**Background**
An electrical contractor has to prove the lighting level on the floors of halls it has fitted out. Today two people walk a grid with a handheld lux meter. The contractor wants a small four-wheeled mobile robot platform that drives the grid and logs the readings. Its own electricians will run and repair it. Volume: 20 a year.

**Goals**
- Carry the contractor's meter: 78 × 170 × 32 mm, 39 mm over its light sensor, 0.32 kg, with a mini-USB socket in its right flank. It lifts out without tools.
- Hold the sensor's top no more than 150 mm above the floor. Seen from there, nothing else on the robot rises more than 10° above level.
- Stop within 50 mm of each grid point, in halls up to 30 m wide.
- Cruise at 0.5 m/s and cross floor strips 3 mm high.
- Run for 2 hours on its own 12 V supply, at 20 W on average.
- Show battery voltage and current on the robot; its main switch cuts the drives.

**Constraints**
- Fits a transport case of 480 × 480 × 180 mm inside, however it was left standing.
- 5 kg at most, carried in one hand. The grip takes 160 N, the top 250 N from a leaning hand.
- The battery comes out with hand tools while the top stays on.
- Dry halls, 5 to 35 °C.
- Cost to make: €1,500 without the meter, with any tooling repaid in the first year.
- The maker is a small-series machine shop with welding, sheet metal, vacuum forming, turning, milling, routing and printers (largest bed 400 × 350 mm). It buys castings, mouldings, extrusions, circuit boards and coatings from suppliers nearby.

# The design

**What the hall floor asks**

1. **Load cases.** The mass budget is 3.6 kg, but a count of the pieces comes nearer 4.1 kg, so I size for a weight of 40 N.
   - Carried by one end, the robot hangs from its grip; four times its weight is the brief's 160 N.
   - Set down hard, one wheel takes twice the weight: 80 N.
   - About 57% of the weight should rest on the driven wheels (estimate), which leaves 17 N on the other two.

**Reading the light where the robot turns**

2. **Two driven wheels in front, two casters behind.** Four driven wheels would double the motors and scrub the tyres in every turn, which spoils the distance count. A steered axle cannot turn on the spot. Here the meter's sensor lies 6 mm from the axle line, so it hardly moves when the robot turns. In the middle of the 408 mm deck it would swing on a radius of 136 mm.

3. **A deck lower than the tyres.** The tyres are 117 mm high. A deck above them, with 3 mm of air, would put the sensor at 120 + 5 + 3 + 39 = 167 mm, over the limit. So the deck top lies at 92 mm and is notched round the wheels. The sensor is then at 92 + 3 + 39 = 134 mm.

4. **Tall things away from the sensor.** The handle stands at the rear edge. The distance sensor looks left at a wall from a hood whose near face is 93.5 mm from the meter's sensor and whose top is 7 mm above it: 4.3°. Its two lenses look just over the left tyre, with no room to spare. Raising them by 10 mm would give 10.3° and break the limit.

**Wheels that do not hang on the gearbox**

5. **Torque.** A 48 mm caster ball needs 17.2 N × 0.553 = 9.5 N of push to climb a 3 mm strip. That is 0.28 N m at each driven wheel and a friction of 0.42. A 30 mm ball would need 13 N and 0.57. The 12 V gearmotor with a 70:1 gearbox is rated at 0.66 N m; its gearbox bears 2.5 N m. At 150 rpm, without load, the tyre runs at 0.92 m/s; at the rated torque, a quarter of stall, about 0.69 m/s is left.

6. **An axle of its own.** With the motor against the inside of the wall, the wheel's plane would be 38 mm from the motor's face, and the shaft is only 22 mm long. An extension would hang the whole wheel load on the gearbox's bush. Instead a steel hub runs in two 6800 bearings, 28.5 mm apart, with the wheel 10 mm outside the outer one. That bearing takes 80 × 38.5 / 28.5 = 108 N, against a static rating of about 840 N. An Oldham coupling of 3 N m joins hub and motor and takes up their misalignment.

7. **The path into the plastic.** An aluminium sleeve holds both bearings, because printed seats cannot hold hundredths. The load acts 35 mm outside the wall: 80 N × 35 mm = 2.8 N m. The two lower screws each see about 2,800 / (2 × 32) = 44 N. The wall is 8 mm thick there, and gussets lead the moment into two ribs that run from wall to wall. These ribs also carry the motor brackets, on pegs.

**A shell without tooling**

8. **Printed PETG.** An injection mould at, say, €30,000 would add €1,500 to each of 20 robots, the whole cost aim. Folded aluminium would need separate pieces for its many screws and for the round caster corners. The body is 408 mm long and the bed 400 × 350, so it is split at 271 mm into tub and nose, with keys between them. The floor is separate, which lets the tub print on its rim.

9. **A routed deck.** It is too long for the bed as well, so it is cut from 5 mm ABS sheet, which takes 4 mm threaded inserts. The same plate in aluminium would weigh about 1.7 kg. Pockets 2 mm deep underneath save about 80 g; the middle of the wide span keeps its full thickness.

10. **Room for print error.** Prints stray by about 0.2% of their length, or 0.7 mm over the floor's screws. The long screw patterns therefore have wide holes or slots, under washers or flanged heads.

11. **Turned and bent parts.** Hubs are turned from 12 mm hexagon bar, whose own flats drive the wheel. Brackets are laser-cut and bent from 2.28 mm aluminium: an M3 × 6 screw with its 0.8 mm spring washer then enters the gearbox by 2.9 mm, and 3 is the limit.

**Power that an electrician can reach**

12. **Battery from below.** The pack holds 11.1 V × 5.2 Ah = 58 Wh, or 2.9 h at 20 W. It sits low behind the motors on a tray that closes a hatch; four screws free it. Two stalled motors and the electronics take about 12 A, within the 15 A fuse and the 16 A main switch, which cuts both motor bridges.

13. **Finding the grid.** The encoders give 64 × 70 = 4,480 counts a turn, or 0.08 mm of travel. A gyro and the 40 m distance sensor correct the drift, but beyond 5 m the sensor itself is typically out by up to 100 mm (data sheet).

14. **Leads.** No cable crosses a moving joint. Loops let the deck rise by 100 mm and the tray drop by 120 mm while still plugged in. Ties keep the motor and sensor leads off the couplings.

**Making**
- Printed: tub, nose, floor, battery tray, handle, cradle, sensor hood, caster spacers.
- Routed: deck. Laser-cut: brackets, battery bar, pad. Turned: hubs, bearing housings.
- Main board: four layers, from a board supplier.
- Bought: gearmotors, couplings, bearings, wheels, casters, computer, battery, distance sensor, panel parts, connectors, meter strap, fasteners.

**Assembly and service**
1. Melt in the inserts; key and screw the nose to the tub; fit the rear panel's parts.
2. Screw each motor to its bracket and onto its pegs. Slide each axle in from outside, set 0.2 mm of play at the coupling, then lock its set screws through the slot below.
3. Screw the boards to the floor, the floor into the tub, and plug in.
4. Fit out the deck, draw both leads up through it at 100 mm height, plug in the distance sensor, and screw the deck down.
5. Fit casters, wheels and battery tray. Draw the strap through under the cradle, lay the meter in and close the strap over it.

An axle comes out with the deck on, once its wheel is off. Motors and boards need the deck off: 16 screws, eight caster bolts and one cable tie to cut.

**Check against the brief**
- Meter carried and lifted out by hand: met. If it only rested in its cradle, it could drop on a person when the robot is carried. So a hook-and-loop strap, 16 mm wide and 1 mm thick, runs under the cradle and over the meter, between display and sensor, and opens by hand. Upside down, the meter's front end bears on the cradle's floor and the strap, 60 mm behind that end, holds 3.1 N × 85 / 60 = 4.4 N. Even where it laps, its top stays 5 mm below the sensor's. Left open it holds nothing, so it must be closed before the robot is carried.
- Sensor height: met, 134 mm. Shading: met, 4.3°.
- 50 mm at each grid point, 30 m halls: missed on paper beyond 5 m from a wall, at ±100 mm; a finer distance sensor must be found. Then to be tested, also for the beam that grazes the left tyre; raising the hood by 5 mm would free it, at 7.3°.
- Speed: met, about 0.69 m/s at the rated torque and 12 V. With the pack nearly empty, at 9 V, a strip's 0.28 N m leaves 0.92 × 9 / 12 − 0.10 = 0.59 m/s. Strips of 3 mm: to be tested. The torque is enough, but the tyres must find a friction of 0.42.
- 2 hours at 20 W on 12 V: met, 2.9 h; the 20 W is to be measured.
- Voltage and current shown; switch cuts the drives: met. There is no separate emergency stop button; the risk assessment must still settle whether the switch will do.
- Case: met, 430 wide with the casters swung out, 421 long with them trailing, 156 high.
- 5 kg: met on the estimates of 3.6 to 4.1 kg; to be weighed.
- Grip at 160 N: about 5 MPa in each leg; to be tested, as it pulls across the print's layers. Each foot's one screw takes about 80 × 54 / 20 = 216 N; its insert and the deck there are still to be worked out.
- 250 N on the top: to be tested. The cable way leaves the deck's middle without support at the split. Its stress and sag must be calculated first, and a crossbar added if they are too great.
- Battery out with the top on: met. Four screws free the tray, three more the pack and the fuse holder in its lead.
- Dry halls, 5 to 35 °C: to be tested, for the heat inside and the dust that enters the open vents.
- 20 a year and €1,500: not costed. Tool-free prints, routed sheet and stock wheels, casters and motors serve it.

design.py (build123d, millimetres) builds the pieces and their assembly, and ends with product, the parts list, where each made piece names the folder of its shop programs. Its other words: bodies: what moves as one, the first standing still; joins: how the copies of a body hold; joints: a tree, each at 0 in the pose drawn; holds_by: the pair that keeps a setting, or hand, or load; couples: gears, screws, belts and cables; rolls: how it runs on the floor; cables: drawn only; order: each copy with the way it comes from, and how far; show: about six seconds of the product at work; along: threaded on before the wire is fixed; in_place: wound, tied or threaded where it sits; yearly: how many are made in a year; spec: the ratings, loads, sizes and flows of such a product; drives: what moves each axis; tools: tool points with their payload; unit: two parts of one bought reducer or screw. Part 1 of 3:

FILE: design.py
import math
from functools import cache

from build123d import *

# Illuminance-measuring robot: x across, y forward from the rear panel, z up from the floor.

SIDES = (1, -1)  # right, left
UP = (Align.CENTER, Align.CENTER, Align.MIN)
DOWN = (Align.CENTER, Align.CENTER, Align.MAX)


def both(*points):
    """Each point on the right, then on the left."""
    return [(s * x, *rest) for x, *rest in points for s in SIDES]


def grid(x, y, across, along):
    """The corners of a rectangle about x, y."""
    return [(x + i * across / 2, y + j * along / 2) for i in SIDES for j in SIDES]


# Body
WIDTH, LENGTH = 390, 408
NOTCH_X, NOTCH_Y = 135, 265  # inner corner of the wheel notches
CORNER_R, NOTCH_R = 5, 2
BOTTOM_Z, TUB_H, DECK_T, DECK_BEVEL = 25, 62, 5, 1
RIM_Z = BOTTOM_Z + TUB_H
DECK_Z = RIM_Z + DECK_T
WALL, FLOOR, FLOOR_PLAY, PANEL_PLAY = 3, 3, 0.5, 0.2  # plays are a side
FLOOR_Z = BOTTOM_Z + FLOOR
EDGE = 0.5  # broken edges and lead-ins
RIB_T, RIB_H, RIB_X, RIB_Y = 2, 5, 82, 66  # floor ribs
FINGER, FINGER_Y = (10, 20), 140  # finger holds beside the floor and the battery tray
BOSS_D, BOSS_DEEP, BOSS_TAPER = 9, 9, 12
DECK_SCREWS = [(0, 6), (0, 402), *both((102, 6), (121, 82), (189, 101), (189, 180), (189, 259), (128, 265), (84, 402))]

# The shell is three prints, as the bed is 400 x 350: tub, floor and nose
SPLIT_Y, BULKHEAD = 271, 4
GATE_X, GATE_Z = 104, 51  # cable way over the bulkheads
MOTOR_TIE, SENSOR_TIE = 6, 4  # bundles in the cable ties
TIES = [*both((40, SPLIT_Y + 5, GATE_Z, MOTOR_TIE)), (-140, 146, FLOOR_Z, SENSOR_TIE)]  # two in the cable way, one on the floor
TIE_W, TIE_T, TIE_HEAD = 2.5, 1, (5, 4.7, 3.6)
SADDLE_L, SADDLE_H, TUNNEL_W, TUNNEL_H = 9, 5, TIE_W + 1, TIE_T + 1
KEY_X, KEY_W, KEY_H, KEY_PLAY = 75, 10, 2, 0.35
SPLIT_SCREWS, SPLIT_BOSS = both((40, 44), (114, 44), (114, 78)), (12, 12)  # x, z; their bosses' width and reach
LEDGE, LEDGE_SEAT = (10, 11), 6  # the blocks that the floor is screwed to: width, reach
LEDGES = [  # place on the wall, and turn
    *[((x, WALL), 0) for x in (-98, 0, 98)],
    *[((side * (WIDTH / 2 - WALL), y), side * 90) for side in SIDES for y in (115, 245)],
    *[((side * KEY_X, SPLIT_Y - BULKHEAD), 180) for side in SIDES],
]

# Heat-set inserts, drawn at the size of their holes, which are 1.8 deeper. Each clamped piece has a plain clearance hole, and so bears on its insert's face.
INSERTS = {2.5: (3.5, 4), 3: (4, 5.7), 4: (5.6, 8.1), 5: (6.4, 9.5)}  # thread: hole, length
DECK_INSERT = 4  # length of the M3 inserts in the deck
CLEAR = {3: 3.4, 4: 4.5, 5: 5.5, 8: 9}
# Prints stray by 0.2% of their length, so the long screw patterns have more room, under washers or flanged heads
WIDE_CLEAR = {3: 3.8, 4: 4.8}  # in the deck and the battery tray; in the tub's bulkhead
FLOOR_SLOT, FLOOR_MIDDLE = (4.6, 3.6), SPLIT_Y / 2  # the floor's slots point at its middle
SCREW_FLANGE = (6.9, 0.6)  # ISO 7380-2 M3, under floor and tray
PEG_D, PEG_H, PEG_HOLE = 4, 3.5, 4.3  # printed pegs that locate the motor brackets and clock the bearing housings

# Rear panel
PANEL_Z = 45.5
VENTS, VENT_PITCH, VENT_W, VENT_H, VENT_Z, VENT_SLANT = 13, 13.5, 5.5, 12, 72, 45
SWITCH_X, SWITCH_BEZEL, SWITCH_ROCKER, SWITCH_TIP = -80, 23, 16.6, 10
SWITCH_BODY, SWITCH_DEPTH, SWITCH_PANEL, SWITCH_TABS, SWITCH_TAB_L = 19.7, 14, 2, (-5.5, 0, 5.5), 8  # for a 20 hole
SWITCH_RIB = (2, 0.8)  # width and height of the rib that keeps it from turning
LAMP_X = [-55 + 14.5 * k for k in range(4)]
LAMP_HEAD, LED_D = 9, 3.4
LED_SEAT, LED_RIM, GRIP = -1, 3.9, 0.04  # GRIP: how much LEDs and plugs are larger than what holds them
LAMP_THREAD, LAMP_BARREL, LAMP_LEGS, LED_PITCH = 6, 10, 16, 2.54
GAUGE_X, GAUGE_BEZEL, GAUGE_WINDOW, GAUGE_TAB = 33, (48, 29), (38, 21), (22, 0.8)
GAUGE_HOLE, GAUGE_DEPTH, GAUGE_PIN_L = (45.5, 26.5), 20, 4
GAUGE_PINS = (-8, 0, 8)  # one end of the shunt, supply, the other end; its five leads are bridged to these three
JACK_X, JACK_FLANGE, JACK_MOUTH = 81, 13.8, 6.3
JACK_THREAD, JACK_FLATS, JACK_L, JACK_DEEP, JACK_PIN = 12, 11, 14, 10, 2.45
JACK_NUT_H, JACK_PANEL = 4.3, 2  # the nut, and the panel that its data sheet draws it on
JACK_TAGS, JACK_TAG_L = (0, -4, 4), 4.5  # centre pin, sleeve, unused switch

# Casters
CASTER_X, CASTER_Y, TRAIL, BALL_D = 166, 36, 23, 48
CASTER_HEADING = (28, -28)  # the way that each ball trails, from +x
RECESS_R, COVE_R, FLANGE_T = 59, 20, 3
SPACER, SPACER_R = (54, 69, 14), 4
CASTER_Z = RIM_Z - FLANGE_T - SPACER[2]
BOLT_PITCH, BOLT_WASHER = (41, 56), (15, 8.4, 1.6)
CASTER_BOLTS = [p for s in SIDES for p in grid(s * CASTER_X, CASTER_Y, *BOLT_PITCH)]
PLATE_PITCH, PLATE_T, PLATE_SINK = 52, 2, 6.4  # the caster's own two M4 screws
COWL_R, COWL_RISE, COWL_T, CHEEK_Y, RIVET_D = 26, 7, 1.2, 23, 6
RACE_D, RACE_Z, KINGPIN_D, KINGPIN_L = 28, 64, 8, 5

# Wheels
AXLE_Y, AXLE_Z, TRACK = 340, 58.5, 340
TYRE_W, TYRE_FLAT, TYRE_CURVE, LUG_H, LUG_ROWS = 55, 24, 29, 2.5, 18
TYRE_T = 2.5
RIM_BORE, RIM_SEAT, RIM_FLANGE, RIM_LIP, SPOKES, SPOKE_TURN = 68, 71, 77, 2, 6, 50
SPOKE_FACE, WEB_T, HEX_AF, HEX_DEEP, HEX_PLAY = 6, 5, 12, 6, 0.1  # 12 mm hexagon drive of hobby wheels
LUGS = [  # one side of a row: along the rim, out from the middle
    [(10, 0), (6, 3), (-1, 5), (-4, 8.5), (-7.5, 7), (-4, 2.5), (2, 0)],
    [(9, 5), (10.5, 7.5), (5, 9), (3.5, 6)],
    [(8, 10.5), (8, 13.5), (-1, 14), (-4, 18.5), (-7, 17), (-3, 12.5), (-2, 10)],
    [(-5, 10), (-8, 14), (-10.5, 12.5), (-7.5, 9)],
    [(9, 15.5), (8, 18.5), (1.5, 19), (2.5, 16)],
    [(7, 20.5), (9, 28), (-1, 28), (3, 22)],
]

# Drive: the wheel's hub runs in two bearings of its own, and a 37 mm gearmotor turns it through an Oldham coupling.
# The axle's sizes run outward from the motor's face
MOTOR_X, GEAR_RATIO = 85, 70
GEARBOX_D, GEARBOX_L, CAN_D, CAN_L, MOTOR_OFFSET = 36.8, 24, 34.5, 30, 7
MOTOR_BOSS, MOTOR_BOSS_L, SHAFT_D, SHAFT_FLAT, SHAFT_L, FLAT_L = 12, 6.5, 6, 5.4, 22, 12  # 6 mm D-shaft
MOTOR_PCD, ARMATURE, PINION_D, ENCODER_GAP, ENCODER_L, MAGNET_D = 31, (23, 20), 5.5, 2.5, 12.5, 15
OUTPUT_GEAR = (16, 4, -13.7)  # diameter, width, place
MOTOR_HOLES = [(MOTOR_PCD / 2 * math.cos(a), MOTOR_PCD / 2 * math.sin(a) - MOTOR_OFFSET) for a in map(math.radians, range(0, 360, 60))]
MOTOR_SCREWS = MOTOR_HOLES[:4]
MOTOR_PLUG, MOTOR_PITCH = (8, -60.6), 2  # height over the axle and place of its six leads
MOTOR_POLES = (1, 3, 4, 5, 6, 2)  # the motor's pole for each pole of J6 and J7: 1 and 2 winding, 3 ground, 4 encoder's supply, 5 A, 6 B
SHEET_T, BEND_R = 2.28, 2.5
PAD_Z, BRACKET_W, BRACKET_GAP, BRACKET_LEG = 34, 66, 40, 40
BRACKET_TOP, BRACKET_SHOULDER, BRACKET_ARCH, BRACKET_R = (14, 15), -10, -15, 4
FOOT_AT, FOOT_PITCH = -22, (53, 20)  # along the axle; across the bracket and along it
FOOT_HOLES, FOOT_PEGS = grid(0, FOOT_AT, *FOOT_PITCH), both((FOOT_PITCH[0] / 2, FOOT_AT))
COUPLING_D, COUPLING_HUB, COUPLING_DISC, TENON, SET_SCREW_L = 20, 10, 8, (5, 3.5), 6
SHAFT_SETBACK, COUPLING_PLAY = 1.8, 0.2  # the motor's shaft ends short of its hub's face, so that this hub can be slid to give the disc its end play
COUPLING_FROM, COUPLING_GAP = SHAFT_L + SHAFT_SETBACK, COUPLING_DISC + COUPLING_PLAY
COUPLING_AT = COUPLING_FROM + COUPLING_GAP / 2  # the disc's middle
BEARING_BORE, BEARING_SPLIT, BEARING_D, BEARING_W, BEARINGS_AT = 10, 12.9, 19, 5, (44, 72.5)  # 6800
SEAT_GRIP, SEAT_PLAY = 0.01, 0.01  # inner rings k5, pressed; outer rings H7
WALL_PAD, GUSSET, SPIGOT_PLAY = (57, 8), (34, 46), 0.15  # the play is a side
SPIGOT_D, HOUSING_BORE, HOUSING_D, HOUSING_T, HOUSING_PCD = 25, 17, 46, 4, 36
HOUSING_AT, HOUSING_TO = NOTCH_X - MOTOR_X, BEARINGS_AT[1] + BEARING_W
HOUSING_HOLES = [(HOUSING_PCD / 2 * math.cos(a), HOUSING_PCD / 2 * math.sin(a)) for a in map(math.radians, (90, 210, 330))]
HOUSING_PEG = (0, -HOUSING_PCD / 2)
HUB_FROM, HUB_TO = COUPLING_FROM + COUPLING_GAP, TRACK / 2 - MOTOR_X + SPOKE_FACE - WEB_T
STUB_D, STUB_PLAY, STUB_FLAT, STUB_FLAT_L, NECK_D, SHOULDER_D, SHOULDER_L = 8, 0.02, 7.3, 9, 9.8, 11.8, 1
GROOVE_D, GROOVE_W = 9.6, 1.1  # DIN 471, 10 x 1
HUB_NOSE, HUB_TAP, HUB_DRILL, HUB_CENTRE = 1.5, 12, 15, 1.2
KEY_SLOT = (25, 6)  # in the nose's floor, for a key to the coupling's set screws

# Deck fittings
HANDLE_Y, HANDLE_SPAN, HANDLE_D, HANDLE_H, HANDLE_BEND, FOOT_D, FOOT_T = 28, 139, 20, 64, 11, 40, 5
CRADLE_Y, CRADLE, CRADLE_FLOOR, METER_PLAY = 276, (85, 182, 34), 3, 0.5
END_NOTCH, END_SILL = 40, 11
SIDE_NOTCHES, SIDE_NOTCH, SIDE_SILL = ((1, -8), (-1, -46)), 30, 12  # side, place along the cradle
CRADLE_SCREWS, SUNK_HEAD, SUNK_BY = grid(0, 0, 60, 152), 6.72, 0.2  # ISO 10642 M3
METER, METER_R, DOME_Y, DOME_D, DOME_RING, METER_TOP = (78, 170, 32), 9, 58, 22, 36, 39
METER_Z = DECK_Z + CRADLE_FLOOR
STRAP_Y, STRAP, STRAP_PLAY = 25, (16, 1), 1  # between the meter's window and its sensor; width, thickness; the play is a side
WINDOW, WINDOW_Y, SENSOR_SEAM = (60, 43), -8, 37
GUARD, GUARD_X, GUARD_Y = (9, 44), 30.5, 58
METER_KEYS, POWER_KEY, HOLD_KEY = [(20, -41), (-20, -53), (0, -53), (20, -53)], (-20, -42), (0, -39)
USB_Y, USB_Z, USB_GRIP, MINI_USB = -10, 22, 36, (6.8, 3, 6.5)  # USB mini-B shell
SLOT_Y, SLOT, SLOT_R = 133, (11, 9), 2
CLIP_X, CLIP_Y, CLIP_REACH, CLIP_W, CLIP_T, USB_D, USB_BEND = -2, 156, 9, 10, 1, 3.5, 12
HOOD_X, HOOD_Y, HOOD = -111, 339, (35, 55, 49)
HOOD_SCREWS = [(-4, -17), (-4, 17)]
LIDAR_Z, LIDAR_PITCH, LIDAR_BODY, LIDAR_EAR, LIDAR_BACK = 31, (30, 28), (48, 20), 2, 5
LIDAR_HOLES = grid(0, 0, *LIDAR_PITCH)
LIDAR_EYES, LIDAR_LENS, LIDAR_SOCKET, LIDAR_SLOT = 24, 14, (-3, -10, 2.8), (10, 14)
LIDAR_POLES = (2, 3, 1, 6)  # the sensor's pole for each pole of J8: 1 supply, 2 enable, 3 pulse, 6 ground; 4 and 5 (I2C) stay free
LIDAR_X = HOOD_X + HOOD[0] / 2
LIDAR_WAY = (LIDAR_X + EDGE + LIDAR_SLOT[0] / 2, HOOD_Y + LIDAR_SOCKET[0])  # its lead's slot in the deck
SLOTS = {(0, SLOT_Y): SLOT, LIDAR_WAY: LIDAR_SLOT}  # each lets its lead's plug through, and is chamfered on both faces
DECK_LIFT = 100  # how far the deck comes off with its leads still plugged in
DECK_TIE = (LIDAR_WAY[0], SPLIT_Y, RIM_Z, SENSOR_TIE)  # under the deck, it keeps the sensor lead's loop out of the nose
TIE_BASE, TIE_BASE_T = 20, 1  # this tie's self-adhesive base
POCKET_DEEP, POCKET_R = 2, 6  # the deck is routed from sheet, as it is larger than the printer's bed
POCKETS = {  # size: middles; the wide span over the tub keeps its full thickness
    (80, 68): both((141, 143), (141, 217)),
    (70, 64): both((43, 311)),
    (108, 34): both((66, 376)),
}

# Battery and main fuse, on a tray that closes a hatch in the floor and comes out with four screws
BATTERY_Y, BATTERY, PAD, PAD_T, PAD_SQUEEZE = 208, (112, 69, 20), (90, 40), 6, 2
BATTERY_Z = BOTTOM_Z + PAD_T - PAD_SQUEEZE
BAR_Z = BATTERY_Z + BATTERY[2]
BAR_W, POST_X, FENCE_H, BATTERY_PLAY = 16, 62, 14, 0.8
HATCH_X, HATCH, TRAY_LAP, TRAY_PITCH = -21, (182, 84), (12, 6), 60
TRAY, TRAY_Z = (HATCH[0] + 2 * TRAY_LAP[0], HATCH[1] + 2 * TRAY_LAP[1]), BOTTOM_Z - FLOOR
LEAD_Z, LEAD_D = BATTERY_Z + 14, 3
FUSE_X, FUSE_Y, FUSE_HOLDER, FUSE_EAR, FUSE = -83, BATTERY_Y + 26, (22, 12, 12), (10.5, 8, 2), (10.9, 3.8, 8.7)  # ISO 8820-3 mini blade fuse
FUSE_Z = LEAD_Z - FUSE_HOLDER[2] / 2

# Main board, with its origin on the centre line, and computer
BOARD_Y, BOARD_Z, BOARD, BOARD_MIDDLE, BOARD_R, BOARD_HOLE = 100, 36, (172, 108, 1.6), (-16, 6), 3, 3.5
BOARD_HOLES = [(x, y) for x in (-97, -65, 65) for y in (-43, 55)]
PLUG_KINDS = {"VH": (3.96, 8.5, 10, 16), "XH": (2.5, 5.8, 7, 10), "GH": (1.25, 4.2, 6, 9)}  # JST: pitch, depth, socket's height, mated height
SOCKET_FLOOR, PIN_TAIL, PIN_HOLES = 2, 3.4, {"VH": 1.7, "XH": 0.95}
BULLETS = {  # lying sockets with bullet contacts: section, mouth ahead of the pins, its depth, amperes, pins (x, y, hole)
    "XT60I": ((15.5, 8.1), 16.35, 7.5, 30, [(-3.6, 0, 2.7), (3.6, 0, 2.7), (0, 3.65, 1)]),
    "MR30": ((11.5, 5.2), 13.2, 5.5, 15, [(x, 0, 1.9) for x in (-3.5, 0, 3.5)]),
}
BULLET_WALL, BULLET_GRIP = 0.8, 10
SOCKETS = {  # kind, poles, place on the board, turn; only the two motors' plugs are alike
    "J1": ("XT60I", 3, (-81, 44), 0),  # battery and its thermistor, facing the hatch
    "J2": ("MR30", 3, (-89, 10), 90),  # main switch
    "J3": ("XH", 3, (-97, 33), 90),  # panel meter
    "J4": ("XH", 2, (50, -42), 0),  # charge socket
    "J5": ("XH", 8, (-20, -42), 0),  # lamps
    "J6": ("VH", 6, (-42, 53), 0),  # left motor
    "J7": ("VH", 6, (42, 53), 0),  # right motor
    "J8": ("XH", 4, (-64, 6), 90),  # distance sensor
    "J9": ("XH", 5, (64, 6), 90),  # computer
}
PI_X, PI_Y, PI = 148, 202, (56, 85, 1.4)  # Raspberry Pi 4, its ports toward the rear
PI_HOLES = grid(0, 10, 49, 58)
PI_HEADER, PI_PITCH, PI_USB, PI_LAN, PI_PORT_Y = (24.5, 10), 2.54, (-19, -1), 17.75, -45
PI_USB_Z, PI_SINK, USB_A, USB_A_GRIP = (3.8, 12), (4, 13), (12, 4.5, 12), 30  # USB-A shell
PI_POWER, PI_POWER_PORT, USB_C, USB_C_GRIP = (-29.2, 31.3), (9, 3.2, 7.4), (8.25, 2.4, 6.6), 22  # USB-C shell
PI_CARD, CARD_HOLE, CARD_SEAT = (11, 15, 1), 25, (PI_X, PI_Y + PI[1] / 2 + 4)  # microSD card, and the plugged hole under it in the floor
HOLE_PLUG_HEAD, HOLE_PLUG_DEEP, HOLE_PLUG_WALL = (30, 1.5), 9.5, 1.3


def outline(inset=0):
    """The plan of deck and tub."""
    x, nose, step, front = WIDTH / 2 - inset, NOTCH_X - inset, NOTCH_Y - inset, LENGTH - inset
    half = [(x, inset), (x, step), (nose, step), (nose, front)]
    with BuildSketch() as plan:
        Polygon(*half, *[(-u, v) for u, v in reversed(half)], align=None)
        rows = plan.vertices().group_by(Axis.Y)
        fillet(rows[0] + rows[2], max(CORNER_R - inset, NOTCH_R))
        fillet(plan.vertices().filter_by(lambda v: abs(v.Y - step) < 0.01), NOTCH_R)
    return plan.sketch


def recess(side, grow=0):
    """The room that a caster swings in, open to the side and the rear."""
    r, size = RECESS_R + grow, 4 * RECESS_R
    with BuildSketch() as room:
        with Locations((side * (CASTER_X - r + size / 2), CASTER_Y + r - size / 2)):
            RectangleRounded(size, size, r)
    return room.sketch


def tub_room(play=0):
    """The plan of the tub's inside."""
    with BuildSketch(Plane.XY.offset(BOTTOM_Z)) as room:
        add(outline(WALL + play))
        Rectangle(2 * WIDTH, 2 * (SPLIT_Y - BULKHEAD - play), mode=Mode.INTERSECT)
        for side in SIDES:
            add(recess(side, WALL + play), mode=Mode.SUBTRACT)
    return room.sketch


def gate():
    """The cable way from the tub into the nose."""
    with BuildSketch(Plane.XZ.offset(-SPLIT_Y)) as way:
        with Locations((0, GATE_Z + TUB_H / 2)):
            RectangleRounded(2 * GATE_X, TUB_H, 8)
    return way.sketch


def keys(play=0):
    """The two tapered keys that line the nose up with the tub."""
    with BuildSketch(Plane.XY.offset(BOTTOM_Z)) as plan:
        with Locations(*both((KEY_X, SPLIT_Y))):
            Trapezoid(KEY_W + 2 * play, KEY_H + play, 60, rotation=180, align=(Align.CENTER, Align.MIN))
    return plan.sketch


def deck_bosses(room, seats):
    """The bosses of the deck screws, each tapering into the nearest wall of the room."""
    with BuildPart() as part:
        for x, y in seats:
            seat = Vector(x, y, room.center().Z)
            wall = room.faces()[0].outer_wire().closest_points(seat)[0]
            root = wall + (wall - seat).normalized() * WALL / 3
            with BuildSketch(Plane(origin=(x, y, RIM_Z - BOSS_DEEP))):
                Circle(BOSS_D / 2)
            with BuildSketch(Plane(origin=(root.X, root.Y, RIM_Z - BOSS_DEEP - BOSS_TAPER))):
                Circle(WALL / 6)
            loft()
            with Locations((x, y, RIM_Z)):
                Cylinder(BOSS_D / 2, BOSS_DEEP, align=DOWN)
    return part.part


def bracket_outline(low):
    """The motor bracket seen along the axle, with its legs running down to low."""
    x, gap = BRACKET_W / 2, BRACKET_GAP / 2
    half = [(gap, BRACKET_ARCH), (gap, low), (x, low), (x, BRACKET_SHOULDER), BRACKET_TOP]
    with BuildSketch() as face:
        Polygon(*half, *[(-u, v) for u, v in reversed(half)], align=None)
        fillet(face.vertices().filter_by(lambda v: v.Y > low + 1), BRACKET_R)
    return face.sketch


def insert_hole(d):
    return INSERTS[d][0] / 2, INSERTS[d][1] + 1.8


def peg():
    with BuildPart() as part:
        Cylinder(PEG_D / 2, PEG_H, align=UP)
        chamfer(part.edges().group_by(Axis.Z)[-1], EDGE)
    return part.part


def saddle(bundle):
    """The bridge that a cable tie runs under."""
    with BuildPart() as part:
        Box(bundle, SADDLE_L, SADDLE_H, align=UP)
        Box(bundle, TUNNEL_W, TUNNEL_H, align=UP, mode=Mode.SUBTRACT)
    return part.part


def frame(x, y, inside):
    """The plan of a rib round a rectangle."""
    with BuildSketch() as plan, Locations((x, y)):
        RectangleRounded(inside[0] + 2 * RIB_T, inside[1] + 2 * RIB_T, RIB_T)
        Rectangle(*inside, mode=Mode.SUBTRACT)
    return plan.sketch


def sunk_hole(deep):
    """The room of a countersunk M3 screw, its head a little under the face."""
    with BuildPart() as hole:
        with BuildSketch(Plane.XZ):
            head, shank = SUNK_HEAD / 2, CLEAR[3] / 2
            Polygon((0, 0), (head, 0), (head, -SUNK_BY), (shank, shank - head - SUNK_BY), (shank, -deep), (0, -deep), align=None)
        revolve(axis=Axis.Z)
    return hole.part


def facing(origin, way, up=(0, 0, 1)):
    """A frame whose z points along way, with y upward."""
    return Plane(origin=origin, x_dir=Vector(up).cross(Vector(way)), z_dir=way)


def axle(side, at=0):
    """The frame of a drive: z outward along the axle, from the motor's face."""
    return facing((side * (MOTOR_X + at), AXLE_Y, AXLE_Z), (side, 0, 0))


def panel(x, inward=0):
    return facing((x, inward, PANEL_Z), (0, -1, 0))


def at_height(z, points):
    return [(x, y, z) for x, y in points]


def on(z, points):
    """Frames that look up from the height z."""
    return [Location((x, y, z)) for x, y in points]


def under(z, points):
    """Frames that look down from the height z."""
    return [Location((x, y, z), (180, 0, 0)) for x, y in points]


LEDGE_PLACES = [Location((x, y, FLOOR_Z), (0, 0, turn)) for (x, y), turn in LEDGES]
FLOOR_SEATS = [tuple((place * Pos(Y=LEDGE_SEAT)).position)[:2] for place in LEDGE_PLACES]
BOARD_SEATS = [(x, BOARD_Y + y) for x, y in BOARD_HOLES]
PI_SEATS = [(PI_X + x, PI_Y + y) for x, y in PI_HOLES]
POSTS = both((POST_X, BATTERY_Y))
TRAY_SEATS = grid(HATCH_X, BATTERY_Y, HATCH[0] + TRAY_LAP[0], TRAY_PITCH)
FUSE_SEAT = (FUSE_X, FUSE_Y - FUSE_EAR[0])
FOOT_SEATS = both(*[(MOTOR_X + z, AXLE_Y + x) for x, z in FOOT_HOLES])
PEG_SEATS = both(*[(MOTOR_X + z, AXLE_Y + x) for x, z in FOOT_PEGS])
HANDLE_SEATS = both((HANDLE_SPAN / 2, HANDLE_Y))
CRADLE_SEATS = [(x, CRADLE_Y + y) for x, y in CRADLE_SCREWS]
HOOD_SEATS = [(HOOD_X + x, HOOD_Y + y) for x, y in HOOD_SCREWS]
CLIP_SEAT = (CLIP_X + CLIP_REACH, CLIP_Y)
TUB_SEATS = [p for p in DECK_SCREWS if p[1] < SPLIT_Y]
NOSE_SEATS = [p for p in DECK_SCREWS if p[1] > SPLIT_Y]
DECK_HOLES = {CLEAR[3]: HOOD_SEATS, WIDE_CLEAR[3]: DECK_SCREWS, INSERTS[3][0]: [*CRADLE_SEATS, CLIP_SEAT], CLEAR[5]: HANDLE_SEATS, CLEAR[8]: CASTER_BOLTS}


# ---- Made pieces


def make_tub():
    with BuildPart() as swing:
        for side in SIDES:
            extrude(recess(side), amount=RIM_Z - FLANGE_T)
        fillet(swing.edges().group_by(Axis.Z)[-1], COVE_R)
    with BuildPart() as tub:
        with BuildSketch(Plane.XY.offset(BOTTOM_Z)):
            add(outline())
            Rectangle(2 * WIDTH, 2 * SPLIT_Y, mode=Mode.INTERSECT)
        extrude(amount=TUB_H)
        add(swing.part, mode=Mode.SUBTRACT)
        outer = tub.edges().filter_by(lambda e: e.center().Y < CORNER_R or abs(e.center().X) > WIDTH / 2 - 0.01 and e.center().Y < CASTER_Y + RECESS_R + 1)
        fillet(outer.filter_by_position(Axis.Z, BOTTOM_Z + 1, RIM_Z - FLANGE_T + 0.01), FLANGE_T / 2)
        chamfer(tub.edges().group_by(Axis.Z)[0], EDGE)
        extrude(tub_room(), amount=TUB_H, mode=Mode.SUBTRACT)
        add(deck_bosses(tub_room(), TUB_SEATS))
        with BuildSketch(Plane.YZ, mode=Mode.PRIVATE) as section:
            Polygon((0, 0), (LEDGE[1], 0), (LEDGE[1], BOSS_DEEP), (0, BOSS_DEEP + LEDGE[1]), align=None)
        ledge = extrude(section.sketch, amount=LEDGE[0] / 2, both=True, mode=Mode.PRIVATE)
        with Locations(*LEDGE_PLACES):
            add(ledge)

        # Joint to the nose
        extrude(gate(), amount=2 * BULKHEAD, both=True, mode=Mode.SUBTRACT)
        extrude(keys(KEY_PLAY), amount=TUB_H, mode=Mode.SUBTRACT)
        with Locations(*[facing((x, SPLIT_Y, z), (0, 1, 0)) for x, z in SPLIT_SCREWS]):
            Hole(WIDE_CLEAR[4] / 2, BULKHEAD + 1)

        # Inserts and caster bolts
        with Locations(*at_height(RIM_Z, TUB_SEATS)):
            Cylinder(*insert_hole(3), align=DOWN, mode=Mode.SUBTRACT)
        with Locations(*at_height(FLOOR_Z, FLOOR_SEATS)):
            Cylinder(*insert_hole(3), align=UP, mode=Mode.SUBTRACT)
        with Locations(*at_height(RIM_Z, CASTER_BOLTS)):
            Hole(CLEAR[8] / 2, 2 * FLANGE_T)

        # Rear panel
        lean = VENT_H / 2 * math.tan(math.radians(VENT_SLANT))
        with BuildSketch(Plane.XZ):
            with Locations((0, VENT_Z)), GridLocations(VENT_PITCH, 0, VENTS, 1):
                Polygon(*[(i * VENT_W / 2 + j * lean, j * VENT_H / 2) for i, j in ((-1, -1), (1, -1), (1, 1), (-1, 1))], align=None)
        extrude(amount=-WALL, mode=Mode.SUBTRACT)
        chamfer([edge for vent in tub.faces().filter_by(Plane.XZ).sort_by(Axis.Y)[0].inner_wires() for edge in vent.edges()], EDGE)
        with BuildSketch(Plane.XZ):
            with Locations((SWITCH_X, PANEL_Z)):
                Circle(SWITCH_BODY / 2 + PANEL_PLAY)
                Rectangle(SWITCH_RIB[0] + 2 * PANEL_PLAY, SWITCH_BODY / 2 + SWITCH_RIB[1] + PANEL_PLAY, align=(Align.CENTER, Align.MAX))  # keyway
            with Locations(*[(x, PANEL_Z) for x in LAMP_X]):
                Circle(LAMP_THREAD / 2 + PANEL_PLAY)
            with Locations((GAUGE_X, PANEL_Z)):
                Rectangle(*GAUGE_HOLE)
        extrude(amount=-WALL, mode=Mode.SUBTRACT)
        with BuildSketch(panel(JACK_X)):
            Circle(JACK_THREAD / 2 + PANEL_PLAY)
            Rectangle(2 * JACK_THREAD, JACK_FLATS + 2 * PANEL_PLAY, mode=Mode.INTERSECT)
        extrude(amount=-WALL, mode=Mode.SUBTRACT)
        with Locations(panel(SWITCH_X, SWITCH_PANEL)):  # the wall is thinned for the switch's catches
            Cylinder(SWITCH_BEZEL / 2 + 1, WALL, align=DOWN, mode=Mode.SUBTRACT)
    return tub.part


def make_floor():
    cross = BATTERY_Y - (HATCH[1] + RIB_T) / 2
    with BuildPart() as floor:
        extrude(tub_room(FLOOR_PLAY), amount=FLOOR)
        chamfer(floor.edges().group_by(Axis.Z)[-1], EDGE)
        with BuildSketch(Plane.XY.offset(BOTTOM_Z)):
            with Locations((HATCH_X, BATTERY_Y)):
                Rectangle(*HATCH)
            with Locations(CARD_SEAT):
                Circle(CARD_HOLE / 2)
            with Locations(*both((WIDTH / 2 - WALL - FLOOR_PLAY, FINGER_Y))):  # finger holds at its own edges
                RectangleRounded(2 * FINGER[0], FINGER[1], CORNER_R)
            with Locations(*[(HATCH_X + side * (TRAY[0] / 2 + FINGER[0] / 4), BATTERY_Y) for side in SIDES]):  # and behind the tray's ends
                RectangleRounded(1.5 * FINGER[0], FINGER[1], CORNER_R)
        extrude(amount=FLOOR, mode=Mode.SUBTRACT)
        chamfer(max(floor.faces().sort_by(Axis.Z)[0].inner_wires(), key=lambda way: way.length).edges(), EDGE)
        with BuildSketch(Plane.XY.offset(FLOOR_Z)):  # ribs
            with Locations(*both((RIB_X, cross))):
                Rectangle(RIB_T, cross - WALL - RIB_T, align=(Align.CENTER, Align.MAX))
            for y, wide in ((RIB_Y, 2 * RIB_X), (cross, WIDTH - 2 * (WALL + RIB_T))):
                with Locations((0, y)):
                    Rectangle(wide, RIB_T)
            add(frame(HATCH_X, BATTERY_Y, HATCH))
        extrude(amount=RIB_H)
        for seats, top, d in ((TRAY_SEATS, BOTTOM_Z + BOSS_DEEP, BOSS_D), (BOARD_SEATS, BOARD_Z, BOSS_D - 1), (PI_SEATS, BOARD_Z, BOSS_D - 2)):
            with Locations(*at_height(FLOOR_Z, seats)):
                Cylinder(d / 2, top - FLOOR_Z, align=UP)
        with Locations(TIES[2][:3]):
            add(saddle(SENSOR_TIE))
        with Locations(*at_height(BOARD_Z, BOARD_SEATS)):
            Hole(*insert_hole(3))
        with Locations(*at_height(BOARD_Z, PI_SEATS)):
            Hole(*insert_hole(2.5))
        with Locations(*at_height(BOTTOM_Z, TRAY_SEATS)):
            Cylinder(*insert_hole(3), align=UP, mode=Mode.SUBTRACT)
        with BuildSketch(Plane.XY.offset(BOTTOM_Z)):
            for x, y in FLOOR_SEATS:
                with Locations((x, y)):
                    SlotOverall(*FLOOR_SLOT, rotation=math.degrees(math.atan2(y - FLOOR_MIDDLE, x)))
        extrude(amount=FLOOR, mode=Mode.SUBTRACT)
    return floor.part


def make_battery_tray():
    with BuildPart() as tray:
        with BuildSketch(Plane.XY.offset(TRAY_Z)), Locations((HATCH_X, BATTERY_Y)):
            RectangleRounded(*TRAY, CORNER_R)
        extrude(amount=FLOOR)
        chamfer(tray.edges().group_by(Axis.Z)[0], EDGE)
        with BuildSketch(Plane.XY.offset(BOTTOM_Z)):  # a lip leads it into the hatch
            add(frame(HATCH_X, BATTERY_Y, [size - 2 * (FLOOR_PLAY + RIB_T) for size in HATCH]))
        extrude(amount=RIB_H)
        chamfer(tray.faces().sort_by(Axis.Z)[-1].outer_wire().edges(), EDGE)
        with BuildSketch(Plane.XY.offset(BOTTOM_Z)):  # battery pocket
            add(frame(0, BATTERY_Y, [size + 2 * BATTERY_PLAY for size in BATTERY[:2]]))
        extrude(amount=FENCE_H)
        chamfer(tray.faces().sort_by(Axis.Z)[-1].inner_wires()[0].edges(), EDGE)
        with Locations(*at_height(BOTTOM_Z, POSTS)):
            Cylinder(BOSS_D / 2, BAR_Z - BOTTOM_Z, align=UP)
        with Locations((FUSE_X, FUSE_Y, BOTTOM_Z)):  # the fuse holder's seat, with a cheek against turning
            Box(BOSS_D, 2 * FUSE_EAR[0], FUSE_Z - BOTTOM_Z, align=UP)
            with Locations((0, (FUSE_HOLDER[1] / 2 + PANEL_PLAY + FUSE_EAR[0]) / 2)):
                Box(BOSS_D, FUSE_EAR[0] - FUSE_HOLDER[1] / 2 - PANEL_PLAY, LEAD_Z - BOTTOM_Z, align=UP)
        with Locations((*FUSE_SEAT, BOTTOM_Z)):
            Cylinder(BOSS_D / 2, FUSE_Z - BOTTOM_Z, align=UP)
        with Locations(*at_height(BAR_Z, POSTS), (*FUSE_SEAT, FUSE_Z)):
            Hole(*insert_hole(3))
        with Locations(*at_height(BOTTOM_Z, TRAY_SEATS)):
            Hole(WIDE_CLEAR[3] / 2, FLOOR)
    return tray.part


def make_nose():
    with BuildPart() as nose:
        with BuildSketch(Plane.XY.offset(BOTTOM_Z)):
            add(outline())
            Rectangle(2 * WIDTH, 2 * SPLIT_Y, mode=Mode.SUBTRACT)
        extrude(amount=TUB_H)
        chamfer(nose.edges().group_by(Axis.Z)[0], EDGE)
        with BuildSketch(Plane.XY.offset(FLOOR_Z)) as room:  # round the joint's bosses and the bearing pads
            add(outline(WALL))
            Rectangle(2 * WIDTH, 2 * (SPLIT_Y + WALL), mode=Mode.SUBTRACT)
            with Locations(*{(x, SPLIT_Y) for x, _ in SPLIT_SCREWS}):
                RectangleRounded(SPLIT_BOSS[0], 2 * SPLIT_BOSS[1], NOTCH_R, mode=Mode.SUBTRACT)
            with Locations(*both((NOTCH_X, AXLE_Y))):
                Rectangle(2 * WALL_PAD[1], WALL_PAD[0], mode=Mode.SUBTRACT)
        extrude(amount=TUB_H, mode=Mode.SUBTRACT)
        add(deck_bosses(room.sketch, NOSE_SEATS))
        extrude(keys(), amount=GATE_Z - BOTTOM_Z)
        extrude(gate(), amount=2 * BOSS_D, both=True, mode=Mode.SUBTRACT)
        with Locations(*[tie[:3] for tie in TIES[:2]]):
            add(saddle(MOTOR_TIE))

        with BuildSketch(Plane.XY.offset(FLOOR_Z)):  # motor seats, on two ribs from wall to wall
            with Locations(*{(0, y) for _, y in PEG_SEATS}):
                Rectangle(2 * (NOTCH_X - WALL), RIB_T)
            with Locations(*PEG_SEATS):
                SlotCenterToCenter(FOOT_PITCH[1], BOSS_D)
        extrude(amount=PAD_Z - FLOOR_Z)
        with Locations(*at_height(PAD_Z, PEG_SEATS)):
            add(peg())
        pad = NOTCH_X - WALL_PAD[1]
        for y in {y for _, y in PEG_SEATS}:  # gussets take the wheel's moment from the wall into these ribs
            with BuildSketch(Plane.XZ.offset(-y)):
                Polygon((pad, PAD_Z), (pad, PAD_Z + GUSSET[1]), (pad - GUSSET[0], PAD_Z), align=None)
                mirror(about=Plane.YZ)
            extrude(amount=RIB_T / 2, both=True)
        with BuildSketch(Plane.XY.offset(BOTTOM_Z)), Locations(*both((MOTOR_X + COUPLING_AT, AXLE_Y))):
            SlotOverall(*KEY_SLOT)
        extrude(amount=FLOOR, mode=Mode.SUBTRACT)

        for side in SIDES:
            with Locations(axle(side, HOUSING_AT)):
                seat = SPIGOT_D / 2 + SPIGOT_PLAY
                CounterSinkHole(seat, seat + EDGE, WALL_PAD[1] + 1, 90)
                with Locations(*HOUSING_HOLES):
                    Hole(insert_hole(3)[0], WALL_PAD[1] + 1)
                with Locations(HOUSING_PEG):
                    add(peg())
        with Locations(*at_height(RIM_Z, NOSE_SEATS), *at_height(PAD_Z, FOOT_SEATS)):
            Cylinder(*insert_hole(3), align=DOWN, mode=Mode.SUBTRACT)
        with Locations(*[facing((x, SPLIT_Y, z), (0, -1, 0)) for x, z in SPLIT_SCREWS]):
            Cylinder(*insert_hole(4), align=DOWN, mode=Mode.SUBTRACT)
    return nose.part


def make_deck():
    with BuildPart() as deck:
        extrude(outline(), amount=DECK_T)
        chamfer(deck.edges().group_by(Axis.Z)[-1], DECK_BEVEL)
        with BuildSketch():
            for middle, size in SLOTS.items():
                with Locations(middle):
                    RectangleRounded(*size, SLOT_R)
        extrude(amount=DECK_T, mode=Mode.SUBTRACT)
        chamfer([edge for face in deck.faces().filter_by(Plane.XY) for slot in face.inner_wires() for edge in slot.edges()], EDGE)
        with BuildSketch():
            for size, middles in POCKETS.items():
                with Locations(*middles):
                    RectangleRounded(*size, POCKET_R)
        extrude(amount=POCKET_DEEP, mode=Mode.SUBTRACT)
        with BuildSketch():
            for d, seats in DECK_HOLES.items():
                with Locations(*seats):
                    Circle(d / 2)
        extrude(amount=DECK_T, mode=Mode.SUBTRACT)
    return deck.part


def make_handle():
    x, top = HANDLE_SPAN / 2, HANDLE_H - HANDLE_D / 2
    with BuildPart() as handle:
        with Locations(*both((x, 0))):
            Cylinder(FOOT_D / 2, FOOT_T, align=UP)
        fillet(handle.edges().group_by(Axis.Z)[-1], FOOT_T / 2)
        chamfer(handle.edges().group_by(Axis.Z)[0], EDGE)
        with BuildLine(Plane.XZ) as path:
            FilletPolyline((x, 1), (x, top), (-x, top), (-x, 1), radius=HANDLE_BEND)
        with BuildSketch(Plane(origin=(x, 0, 1))):
            Circle(HANDLE_D / 2)
        sweep(path=path.line)
        with Locations(*both((x, 0))):
            Cylinder(*insert_hole(5), align=UP, mode=Mode.SUBTRACT)
    return handle.part


def make_cradle():
    wide, long, high = CRADLE
    with BuildPart() as cradle:
        with BuildSketch():
            RectangleRounded(wide, long, 1.5)
        extrude(amount=high)
        with Locations((0, 0, CRADLE_FLOOR)):
            Box(METER[0] + 2 * METER_PLAY, METER[1] + 2 * METER_PLAY, high, align=UP, mode=Mode.SUBTRACT)
        chamfer(cradle.edges().group_by(Axis.Z)[-1], EDGE)
        with Locations((0, 0, END_SILL)):
            Box(END_NOTCH, 2 * long, high, align=UP, mode=Mode.SUBTRACT)
        with Locations(*[(side * wide / 2, y, SIDE_SILL) for side, y in SIDE_NOTCHES]):
            Box(wide / 4, SIDE_NOTCH, high, align=UP, mode=Mode.SUBTRACT)
        with Locations(*at_height(CRADLE_FLOOR, CRADLE_SCREWS)):
            add(sunk_hole(CRADLE_FLOOR), mode=Mode.SUBTRACT)
        with Locations((0, STRAP_Y)):  # the strap's way under the meter and the walls
            Box(2 * wide, STRAP[0] + 2 * STRAP_PLAY, CRADLE_FLOOR, align=UP, mode=Mode.SUBTRACT)
    return cradle.part


def make_sensor_hood():
    deep, wide, high = HOOD
    face = facing((deep / 2, 0, LIDAR_Z), (1, 0, 0))
    with BuildPart() as hood:
        Box(deep, wide, high, align=UP)
        chamfer(hood.edges(), EDGE)
        with BuildSketch(face):  # the tunnel that the sensor looks through
            SlotOverall(LIDAR_EYES + LIDAR_BODY[1] + 1, LIDAR_BODY[1] + 1)
        extrude(amount=-deep, mode=Mode.SUBTRACT)
        with Locations(face), Locations(*LIDAR_HOLES):
            Hole(*insert_hole(3))
        with Locations(*HOOD_SCREWS):
            Cylinder(*insert_hole(3), align=UP, mode=Mode.SUBTRACT)
    return hood.part


def make_caster_spacer():
    with BuildPart() as spacer:
        with BuildSketch():
            RectangleRounded(SPACER[0], SPACER[1], SPACER_R)
        extrude(amount=SPACER[2])
        chamfer(spacer.edges().group_by(Axis.Z)[-1], EDGE)
        with Locations((0, 0, SPACER[2])):
            with GridLocations(*BOLT_PITCH, 2, 2):
                Hole(CLEAR[8] / 2)
            with GridLocations(0, PLATE_PITCH, 1, 2):
                CounterBoreHole(CLEAR[4] / 2, 4, PLATE_SINK)
    return spacer.part


def make_motor_bracket():
    with BuildPart() as bracket:
        with BuildSketch(Plane.YZ) as section:  # upright and legs
            low = PAD_Z - AXLE_Z
            Polygon((BRACKET_TOP[1], 0), (BRACKET_TOP[1], SHEET_T), (low, SHEET_T), (low, -BRACKET_LEG), (low + SHEET_T, -BRACKET_LEG), (low + SHEET_T, 0), align=None)
            fillet(section.vertices().sort_by_distance((low, SHEET_T, 0))[0], BEND_R + SHEET_T)
            fillet(section.vertices().sort_by_distance((low + SHEET_T, 0, 0))[0], BEND_R)
        extrude(amount=BRACKET_W / 2, both=True)
        extrude(bracket_outline(low - 1), amount=2 * BRACKET_LEG, both=True, mode=Mode.INTERSECT)
        Hole(MOTOR_BOSS / 2 + 0.15, 2 * SHEET_T)
        with Locations(*MOTOR_SCREWS):
            Hole(CLEAR[3] / 2, 2 * SHEET_T)
        with Locations(*[facing((x, low, z), (0, 1, 0)) for x, z in FOOT_HOLES]):
            Hole(CLEAR[3] / 2, 2 * SHEET_T)
        with Locations(*[facing((x, low, z), (0, 1, 0)) for x, z in FOOT_PEGS]):
            Hole(PEG_HOLE / 2, 2 * SHEET_T)
    return bracket.part


def hub_profile():
    """Diameter and place, from the coupling's end to the hexagon."""
    stub, seat, (inner, outer) = STUB_D - STUB_PLAY, BEARING_BORE + SEAT_GRIP, BEARINGS_AT
    step, lead = HUB_FROM + COUPLING_HUB, 0.3
    return [(stub - 2 * EDGE, HUB_FROM), (stub, HUB_FROM + EDGE), (stub, step), (seat - 2 * lead, step), (seat, step + lead), (seat, inner + BEARING_W),
            (NECK_D, inner + BEARING_W + 1), (NECK_D, outer - 1), (seat, outer), (seat, HOUSING_TO), (SHOULDER_D, HOUSING_TO), (SHOULDER_D, HOUSING_TO + SHOULDER_L)]


def make_hub():
    big = HEX_AF + 2
    with BuildPart() as hub:
        with BuildSketch(Plane.XZ):
            Polygon((0, HUB_FROM), *[(d / 2, z) for d, z in hub_profile()], (big / 2, HOUSING_TO + SHOULDER_L), (big / 2, HUB_TO - HUB_NOSE), (big / 2 - HUB_NOSE, HUB_TO), (0, HUB_TO), align=None)
            with Locations((GROOVE_D / 2, BEARINGS_AT[0])):  # for the circlip
                Rectangle(big, GROOVE_W, align=(Align.MIN, Align.MAX), mode=Mode.SUBTRACT)
        revolve(axis=Axis.Z)
        with BuildSketch():  # the bar that it is turned from
            RegularPolygon(HEX_AF / 2, 6, major_radius=False)
        extrude(amount=HUB_TO, mode=Mode.INTERSECT)
        with Locations((0, STUB_FLAT, HUB_FROM)):  # flat for the coupling's set screw
            Box(STUB_D, STUB_D, STUB_FLAT_L, align=UP, mode=Mode.SUBTRACT)
        with Locations((0, 0, HUB_FROM)):  # centre for the tailstock
            Cone(HUB_CENTRE, 0, HUB_CENTRE, align=UP, mode=Mode.SUBTRACT)
        with Locations((0, 0, HUB_TO)):  # M4, for the wheel screw
            CounterSinkHole(2, 2.3, HUB_TAP, 90)
            Hole(1.65, HUB_DRILL)
    return hub.part


def make_bearing_housing():
    """A sleeve with a bearing seat at each end; its spigot stands on z = 0."""
    seat, flange, long = (BEARING_D + SEAT_PLAY) / 2, HOUSING_AT - BEARINGS_AT[0], HOUSING_TO - BEARINGS_AT[0]
    with BuildPart() as housing:
        with BuildSketch(Plane.XZ) as half:
            Polygon((seat, 0), (SPIGOT_D / 2, 0), (SPIGOT_D / 2, flange), (HOUSING_D / 2, flange), (HOUSING_D / 2, flange + HOUSING_T), (SPIGOT_D / 2, flange + HOUSING_T), (SPIGOT_D / 2, long),
                    (seat, long), (seat, long - BEARING_W), (HOUSING_BORE / 2, long - BEARING_W), (HOUSING_BORE / 2, BEARING_W), (seat, BEARING_W), align=None)
            rows = half.vertices().group_by(Axis.Y)
            chamfer(rows[0] + rows[-1] + half.vertices().group_by(Axis.X)[-1], EDGE)
        revolve(axis=Axis.Z)
        with Locations(*at_height(flange + HOUSING_T, HOUSING_HOLES)):
            Hole(CLEAR[3] / 2)
        with Locations((*HOUSING_PEG, flange + HOUSING_T)):
            Hole(PEG_HOLE / 2)
    return housing.part


def make_battery_bar():
    with BuildPart() as bar:
        with BuildSketch():
            SlotCenterToCenter(2 * POST_X, BAR_W)
            with Locations(*both((POST_X, 0))):
                Circle(CLEAR[3] / 2, mode=Mode.SUBTRACT)
        extrude(amount=SHEET_T)
    return bar.part


def make_battery_pad():
    with BuildPart() as pad:
        with BuildSketch():
            RectangleRounded(*PAD, CORNER_R)
        extrude(amount=PAD_T)
    return pad.part


def pins(kind, poles):
    """A socket's pins: x, y and the hole that each takes."""
    if kind in BULLETS:
        return BULLETS[kind][-1]
    return [((k - (poles - 1) / 2) * PLUG_KINDS[kind][0], 0, PIN_HOLES[kind]) for k in range(poles)]


def make_main_board():
    with BuildPart() as board:
        with BuildSketch():
            with Locations(BOARD_MIDDLE):
                RectangleRounded(BOARD[0], BOARD[1], BOARD_R)
            with Locations(*BOARD_HOLES):
                Circle(BOARD_HOLE / 2, mode=Mode.SUBTRACT)
            for kind, poles, place, turn in SOCKETS.values():
                for x, y, hole in pins(kind, poles):
                    with Locations(Location(place, turn) * Pos(x, y)):
                        Circle(hole / 2, mode=Mode.SUBTRACT)
        extrude(amount=BOARD[2])
    return board.part

# ---- Wheels and casters


def tyre_section(crown, side, low, round_r):
    """From the radius low out to a flat crown, which curves down to rounded shoulders."""
    r = TYRE_CURVE + crown - AXLE_Z
    shoulder = crown - r + math.sqrt(r**2 - (side - TYRE_FLAT / 2) ** 2)
    with BuildSketch(Plane.XZ) as section:
        with BuildLine():
            Line((crown, -TYRE_FLAT / 2), (crown, TYRE_FLAT / 2))
            for s in SIDES:
                TangentArc((crown, s * TYRE_FLAT / 2), (shoulder, s * side), tangent=(0, s))
            Polyline((shoulder, -side), (low, -side), (low, side), (shoulder, side))
        make_face()
        fillet(section.vertices().filter_by(lambda v: abs(v.X - shoulder) < 0.01), round_r)
    return section.sketch


def make_tyre():
    side, crown = TYRE_W / 2, AXLE_Z - LUG_H
    with BuildPart() as row:
        with BuildSketch(Plane(origin=(0, crown - 7, 0), x_dir=(1, 0, 0), z_dir=(0, 1, 0))):
            for lug in LUGS:
                Polygon(*lug, align=None)
            mirror(about=Plane.XZ)
        extrude(amount=12)
    with BuildPart() as tyre:
        with PolarLocations(0, LUG_ROWS, 10):
            add(row.part)
        revolve(tyre_section(AXLE_Z, side - 0.5, RIM_FLANGE / 2, 1.5), Axis.Z, mode=Mode.INTERSECT)
        revolve(tyre_section(crown, side, RIM_SEAT / 2, 5), Axis.Z)
        revolve(tyre_section(crown - TYRE_T, side - TYRE_T - RIM_LIP, RIM_SEAT / 2 - 1, 4), Axis.Z, mode=Mode.SUBTRACT)
        with Locations((0, 0, side), (0, 0, -side)):  # the beads lie behind the rim's flanges
            Cylinder(RIM_FLANGE / 2, 2 * RIM_LIP, mode=Mode.SUBTRACT)
    return tyre.part


def make_tyre_foam():
    with BuildPart() as foam:
        revolve(tyre_section(AXLE_Z - LUG_H - TYRE_T - 0.1, TYRE_W / 2 - TYRE_T - RIM_LIP - 0.1, RIM_SEAT / 2, 4), Axis.Z)
    return foam.part


def make_rim():
    side, bore, seat, lip = TYRE_W / 2, RIM_BORE / 2, RIM_SEAT / 2, RIM_FLANGE / 2
    back = SPOKE_FACE - WEB_T
    with BuildPart() as rim:
        with BuildSketch(Plane.XY.offset(back)):  # spokes, between round windows
            Circle(bore + 1)
            with PolarLocations(0.79 * bore, SPOKES, SPOKE_TURN + 180 / SPOKES):
                Circle(0.3 * bore, mode=Mode.SUBTRACT)
            with PolarLocations(0.38 * bore, SPOKES, SPOKE_TURN + 180 / SPOKES):
                Circle(2.4, mode=Mode.SUBTRACT)
        extrude(amount=WEB_T)
        with BuildSketch(Plane.XY.offset(SPOKE_FACE)):  # a bead round each window
            with PolarLocations(0.79 * bore, SPOKES, SPOKE_TURN + 180 / SPOKES):
                Circle(0.3 * bore + 1.2)
                Circle(0.3 * bore, mode=Mode.SUBTRACT)
            Circle(bore + 1, mode=Mode.INTERSECT)
        extrude(amount=1.5)
        with BuildSketch(Plane.XZ):  # a swept rib on each spoke, which runs out up the barrel
            with BuildLine():
                ThreePointArc((8, SPOKE_FACE + 4), (0.6 * bore, SPOKE_FACE + 2.5), (bore + 1, SPOKE_FACE + 9))
                Polyline((bore + 1, SPOKE_FACE + 9), (bore + 1, back + 1), (8, back + 1), (8, SPOKE_FACE + 4))
            make_face()
        rib = extrude(amount=1.3, both=True, mode=Mode.PRIVATE)
        with PolarLocations(0, SPOKES, SPOKE_TURN):
            add(rib)
        with Locations((0, 0, back - HEX_DEEP)):
            Cylinder(9.5, HEX_DEEP + WEB_T + 5, align=UP)
        with BuildSketch(Plane.XZ) as barrel:
            Polygon((bore, -side), (lip, -side), (lip, RIM_LIP - side), (seat, RIM_LIP - side), (seat, side - RIM_LIP), (lip, side - RIM_LIP), (lip, side), (bore, side), align=None)
            fillet(barrel.vertices().filter_by(lambda v: abs(v.Y) > side - 0.1), 1.2)
        revolve(axis=Axis.Z)
        with BuildSketch(Plane.XY.offset(back)):
            RegularPolygon((HEX_AF + HEX_PLAY) / 2, 6, major_radius=False)
        extrude(amount=-HEX_DEEP, mode=Mode.SUBTRACT)
        with Locations((0, 0, SPOKE_FACE + 5)):
            CounterBoreHole(2.1, 6.5, 5)
    return rim.part


def make_caster_plate():
    with BuildPart() as plate:
        with BuildSketch(Plane.XY.offset(CASTER_Z)):
            SlotCenterToCenter(PLATE_PITCH, 14, rotation=90)
            Circle(RACE_D / 2 + 4)
            with GridLocations(0, PLATE_PITCH, 1, 2):
                Circle(CLEAR[4] / 2, mode=Mode.SUBTRACT)
        extrude(amount=-PLATE_T)
        with Locations((0, 0, RACE_Z)):
            Cylinder(RACE_D / 2, CASTER_Z - PLATE_T - RACE_Z, align=UP)  # upper ball race
            Cylinder(KINGPIN_D / 2, KINGPIN_L, align=DOWN)
        with Locations((0, 0, RACE_Z - KINGPIN_L)):
            Cylinder(KINGPIN_D / 2 + 2, 1.5, align=DOWN)
    return plate.part


def make_caster_hood():
    low, top, neck = BALL_D / 2, RACE_Z - 0.05, RACE_Z - KINGPIN_L + 0.05

    def dome(r, cheek):
        with BuildPart() as shape:
            with Locations((TRAIL, 0, low + COWL_RISE)):
                Sphere(r, 0, 90, align=UP)
                Cylinder(r, low, align=DOWN)
            Box(200, 2 * cheek, 200, mode=Mode.INTERSECT)
        return shape.part

    with BuildPart() as hood:
        with BuildSketch(Plane.XY.offset(neck)):
            Circle(RACE_D / 2 - 1)
        with BuildSketch(Plane(origin=(TRAIL / 2, 0, low + COWL_RISE))):
            Circle(RACE_D / 2 + 6)
        loft()
        add(dome(COWL_R, CHEEK_Y))
        with BuildSketch(Plane.XZ) as flank:  # the cheeks taper down to the axle
            Polygon((TRAIL, low - 12), (TRAIL + 30, low + 18), (TRAIL + 30, CASTER_Z), (-RACE_D / 2, CASTER_Z), (-RACE_D / 2, low + 30), align=None)
            fillet(flank.vertices().sort_by(Axis.Y)[0], 9)
        extrude(amount=COWL_R + 1, both=True, mode=Mode.INTERSECT)
        with Locations((0, 0, neck)):
            Cylinder(RACE_D / 2, top - neck, align=UP)  # lower ball race
        add(dome(COWL_R - COWL_T, CHEEK_Y - COWL_T), mode=Mode.SUBTRACT)
        with Locations((0, 0, neck)):
            Cylinder(KINGPIN_D / 2 + 0.05, KINGPIN_L, align=UP, mode=Mode.SUBTRACT)
            Cylinder(KINGPIN_D / 2 + 2.5, 2, align=DOWN, mode=Mode.SUBTRACT)
        with Locations(facing((TRAIL, 0, low), (0, 1, 0))):  # riveted axle
            Cylinder(RIVET_D / 2, 2 * CHEEK_Y + 1)
            with Locations((0, 0, CHEEK_Y + 0.2), (0, 0, -CHEEK_Y - 0.2)):
                Torus(RIVET_D / 2 + 0.7, 1.3)
                Cylinder(RIVET_D / 2 - 1.3, 4, mode=Mode.SUBTRACT)  # hollow ends
    return hood.part


def make_caster_ball():
    with BuildPart() as ball:
        Sphere(BALL_D / 2)
        Box(BALL_D + 1, BALL_D + 1, 2 * (CHEEK_Y - COWL_T - 0.3), mode=Mode.INTERSECT)
        Hole(RIVET_D / 2 + 0.1)
    return ball.part


# ---- Gearmotor, coupling and bearings


def make_gearmotor_case():
    back = -GEARBOX_L - CAN_L
    with BuildPart() as case:
        with Locations((0, -MOTOR_OFFSET)):
            Cylinder(CAN_D / 2, -back, align=DOWN)
            fillet(case.edges().group_by(Axis.Z)[0], 1.5)
            Cylinder(GEARBOX_D / 2, GEARBOX_L, align=DOWN)
        Cylinder(MOTOR_BOSS / 2, MOTOR_BOSS_L, align=UP)
        chamfer(case.edges().group_by(Axis.Z)[-1], EDGE)
        with Locations((0, -MOTOR_OFFSET, back)):
            Cylinder(5, ENCODER_GAP, align=DOWN)  # rear bearing
            with Locations(*both((11, 0))):
                Box(0.5, 3, ENCODER_GAP, align=DOWN)  # terminals
        with Locations((0, -MOTOR_OFFSET, -GEARBOX_L + 3)):  # room of the rotor and of the output shaft
            Cylinder(1.55, CAN_L + 20, align=DOWN, mode=Mode.SUBTRACT)
        with Locations((0, -MOTOR_OFFSET, -GEARBOX_L - CAN_L / 2)):
            Cylinder(ARMATURE[0] / 2 + 0.5, ARMATURE[1] + 1, mode=Mode.SUBTRACT)
        with Locations((0, -MOTOR_OFFSET, 1.9 - GEARBOX_L)):
            Cylinder(PINION_D / 2 + 0.2, 6.2, align=UP, mode=Mode.SUBTRACT)
        Cylinder(SHAFT_D / 2 + 0.02, 2 * (GEARBOX_L - 4), mode=Mode.SUBTRACT)
        with Locations((0, 0, OUTPUT_GEAR[2])):
            Cylinder(OUTPUT_GEAR[0] / 2 + 0.3, OUTPUT_GEAR[1] + 0.2, mode=Mode.SUBTRACT)
        with Locations(*MOTOR_HOLES):
            Cylinder(1.5, 3.5, align=DOWN, mode=Mode.SUBTRACT)
    return case.part


def make_gearmotor_shaft():
    with BuildPart() as shaft:
        with Locations((0, 0, SHAFT_L)):
            Cylinder(SHAFT_D / 2 - 0.015, SHAFT_L + GEARBOX_L - 4.2, align=DOWN)
        chamfer(shaft.edges().group_by(Axis.Z)[-1], EDGE)
        with Locations((0, 0, OUTPUT_GEAR[2])):
            Cylinder(OUTPUT_GEAR[0] / 2, OUTPUT_GEAR[1])
        with Locations((0, SHAFT_FLAT, SHAFT_L)):
            Box(SHAFT_D, SHAFT_D, FLAT_L, align=DOWN, mode=Mode.SUBTRACT)
    return shaft.part


def make_gearmotor_rotor():
    end = -GEARBOX_L - CAN_L - ENCODER_L
    with BuildPart() as rotor:
        with Locations((0, 0, end)):
            Cylinder(1.5, -end - GEARBOX_L + 3, align=UP)
        with Locations((0, 0, -GEARBOX_L - CAN_L / 2)):
            Cylinder(ARMATURE[0] / 2, ARMATURE[1])
        with Locations((0, 0, 2 - GEARBOX_L)):
            Cylinder(PINION_D / 2, 6, align=UP)
        with Locations((0, 0, end + 1.5)):
            Cylinder(MAGNET_D / 2, 4, align=UP)  # the encoder's magnet disc
    return rotor.part


def make_encoder_board():
    face = -GEARBOX_L - CAN_L - ENCODER_GAP
    with BuildPart() as board:
        with Locations((0, -MOTOR_OFFSET, face)):
            Cylinder(CAN_D / 2 - 2, 1.6, align=DOWN)
            Hole(2)
            with PolarLocations(MAGNET_D / 2 + 1.5, 2, 225, 180):
                Box(1.5, 4, 8, align=DOWN)  # Hall sensors
        with Locations((0, MOTOR_PLUG[0] - 3, MOTOR_PLUG[1])):
            Box(7 * MOTOR_PITCH, 6, 5.2)
    return board.part


def coupling_hub(bore):
    """Its face lies on z = 0, with the tenon below, along x."""
    with BuildPart() as hub:
        Cylinder(COUPLING_D / 2, COUPLING_HUB, align=UP)
        chamfer(hub.edges().group_by(Axis.Z)[-1], EDGE)
        with BuildSketch():
            Circle(COUPLING_D / 2)
            Rectangle(COUPLING_D, TENON[0], mode=Mode.INTERSECT)
        extrude(amount=-TENON[1])
        with Locations((0, 0, COUPLING_HUB)):
            CounterSinkHole(bore / 2, bore / 2 + EDGE, COUPLING_HUB + TENON[1], 90)
        with Locations(*[facing((0, 0, COUPLING_HUB / 2), way) for way in ((0, 1, 0), (1, 0, 0))]):  # M4
            Cylinder(2, COUPLING_D, align=UP, mode=Mode.SUBTRACT)
    return hub.part


def make_coupling_motor_hub():
    return coupling_hub(SHAFT_D)


def make_coupling_wheel_hub():
    return coupling_hub(STUB_D)


def make_coupling_disc():
    with BuildPart() as disc:
        Cylinder(COUPLING_D / 2, COUPLING_DISC)
        with Locations((0, 0, COUPLING_DISC / 2), Location((0, 0, -COUPLING_DISC / 2), (0, 0, 90))):
            Box(COUPLING_D, TENON[0], 2 * TENON[1], mode=Mode.SUBTRACT)
    return disc.part


def ring(outside, bore, wide):
    with BuildPart() as part:
        Cylinder(outside / 2, wide, align=UP)
        Hole(bore / 2)
    return part.part


def make_bearing_inner_ring():
    return ring(BEARING_SPLIT, BEARING_BORE, BEARING_W)


def make_bearing_outer_ring():
    return ring(BEARING_D, BEARING_SPLIT + 0.1, BEARING_W)


def make_circlip():
    with BuildPart() as clip:
        with BuildSketch():
            with Locations((0, 0.35)):
                Circle(GROOVE_D / 2 + 1.45)
            with Locations(*both((2.7, -5.9))):
                RectangleRounded(3, 3.6, 1)
                Circle(0.75, mode=Mode.SUBTRACT)
            Circle(GROOVE_D / 2, mode=Mode.SUBTRACT)
            Rectangle(2.4, GROOVE_D, align=(Align.CENTER, Align.MAX), mode=Mode.SUBTRACT)
        extrude(amount=1)
    return clip.part
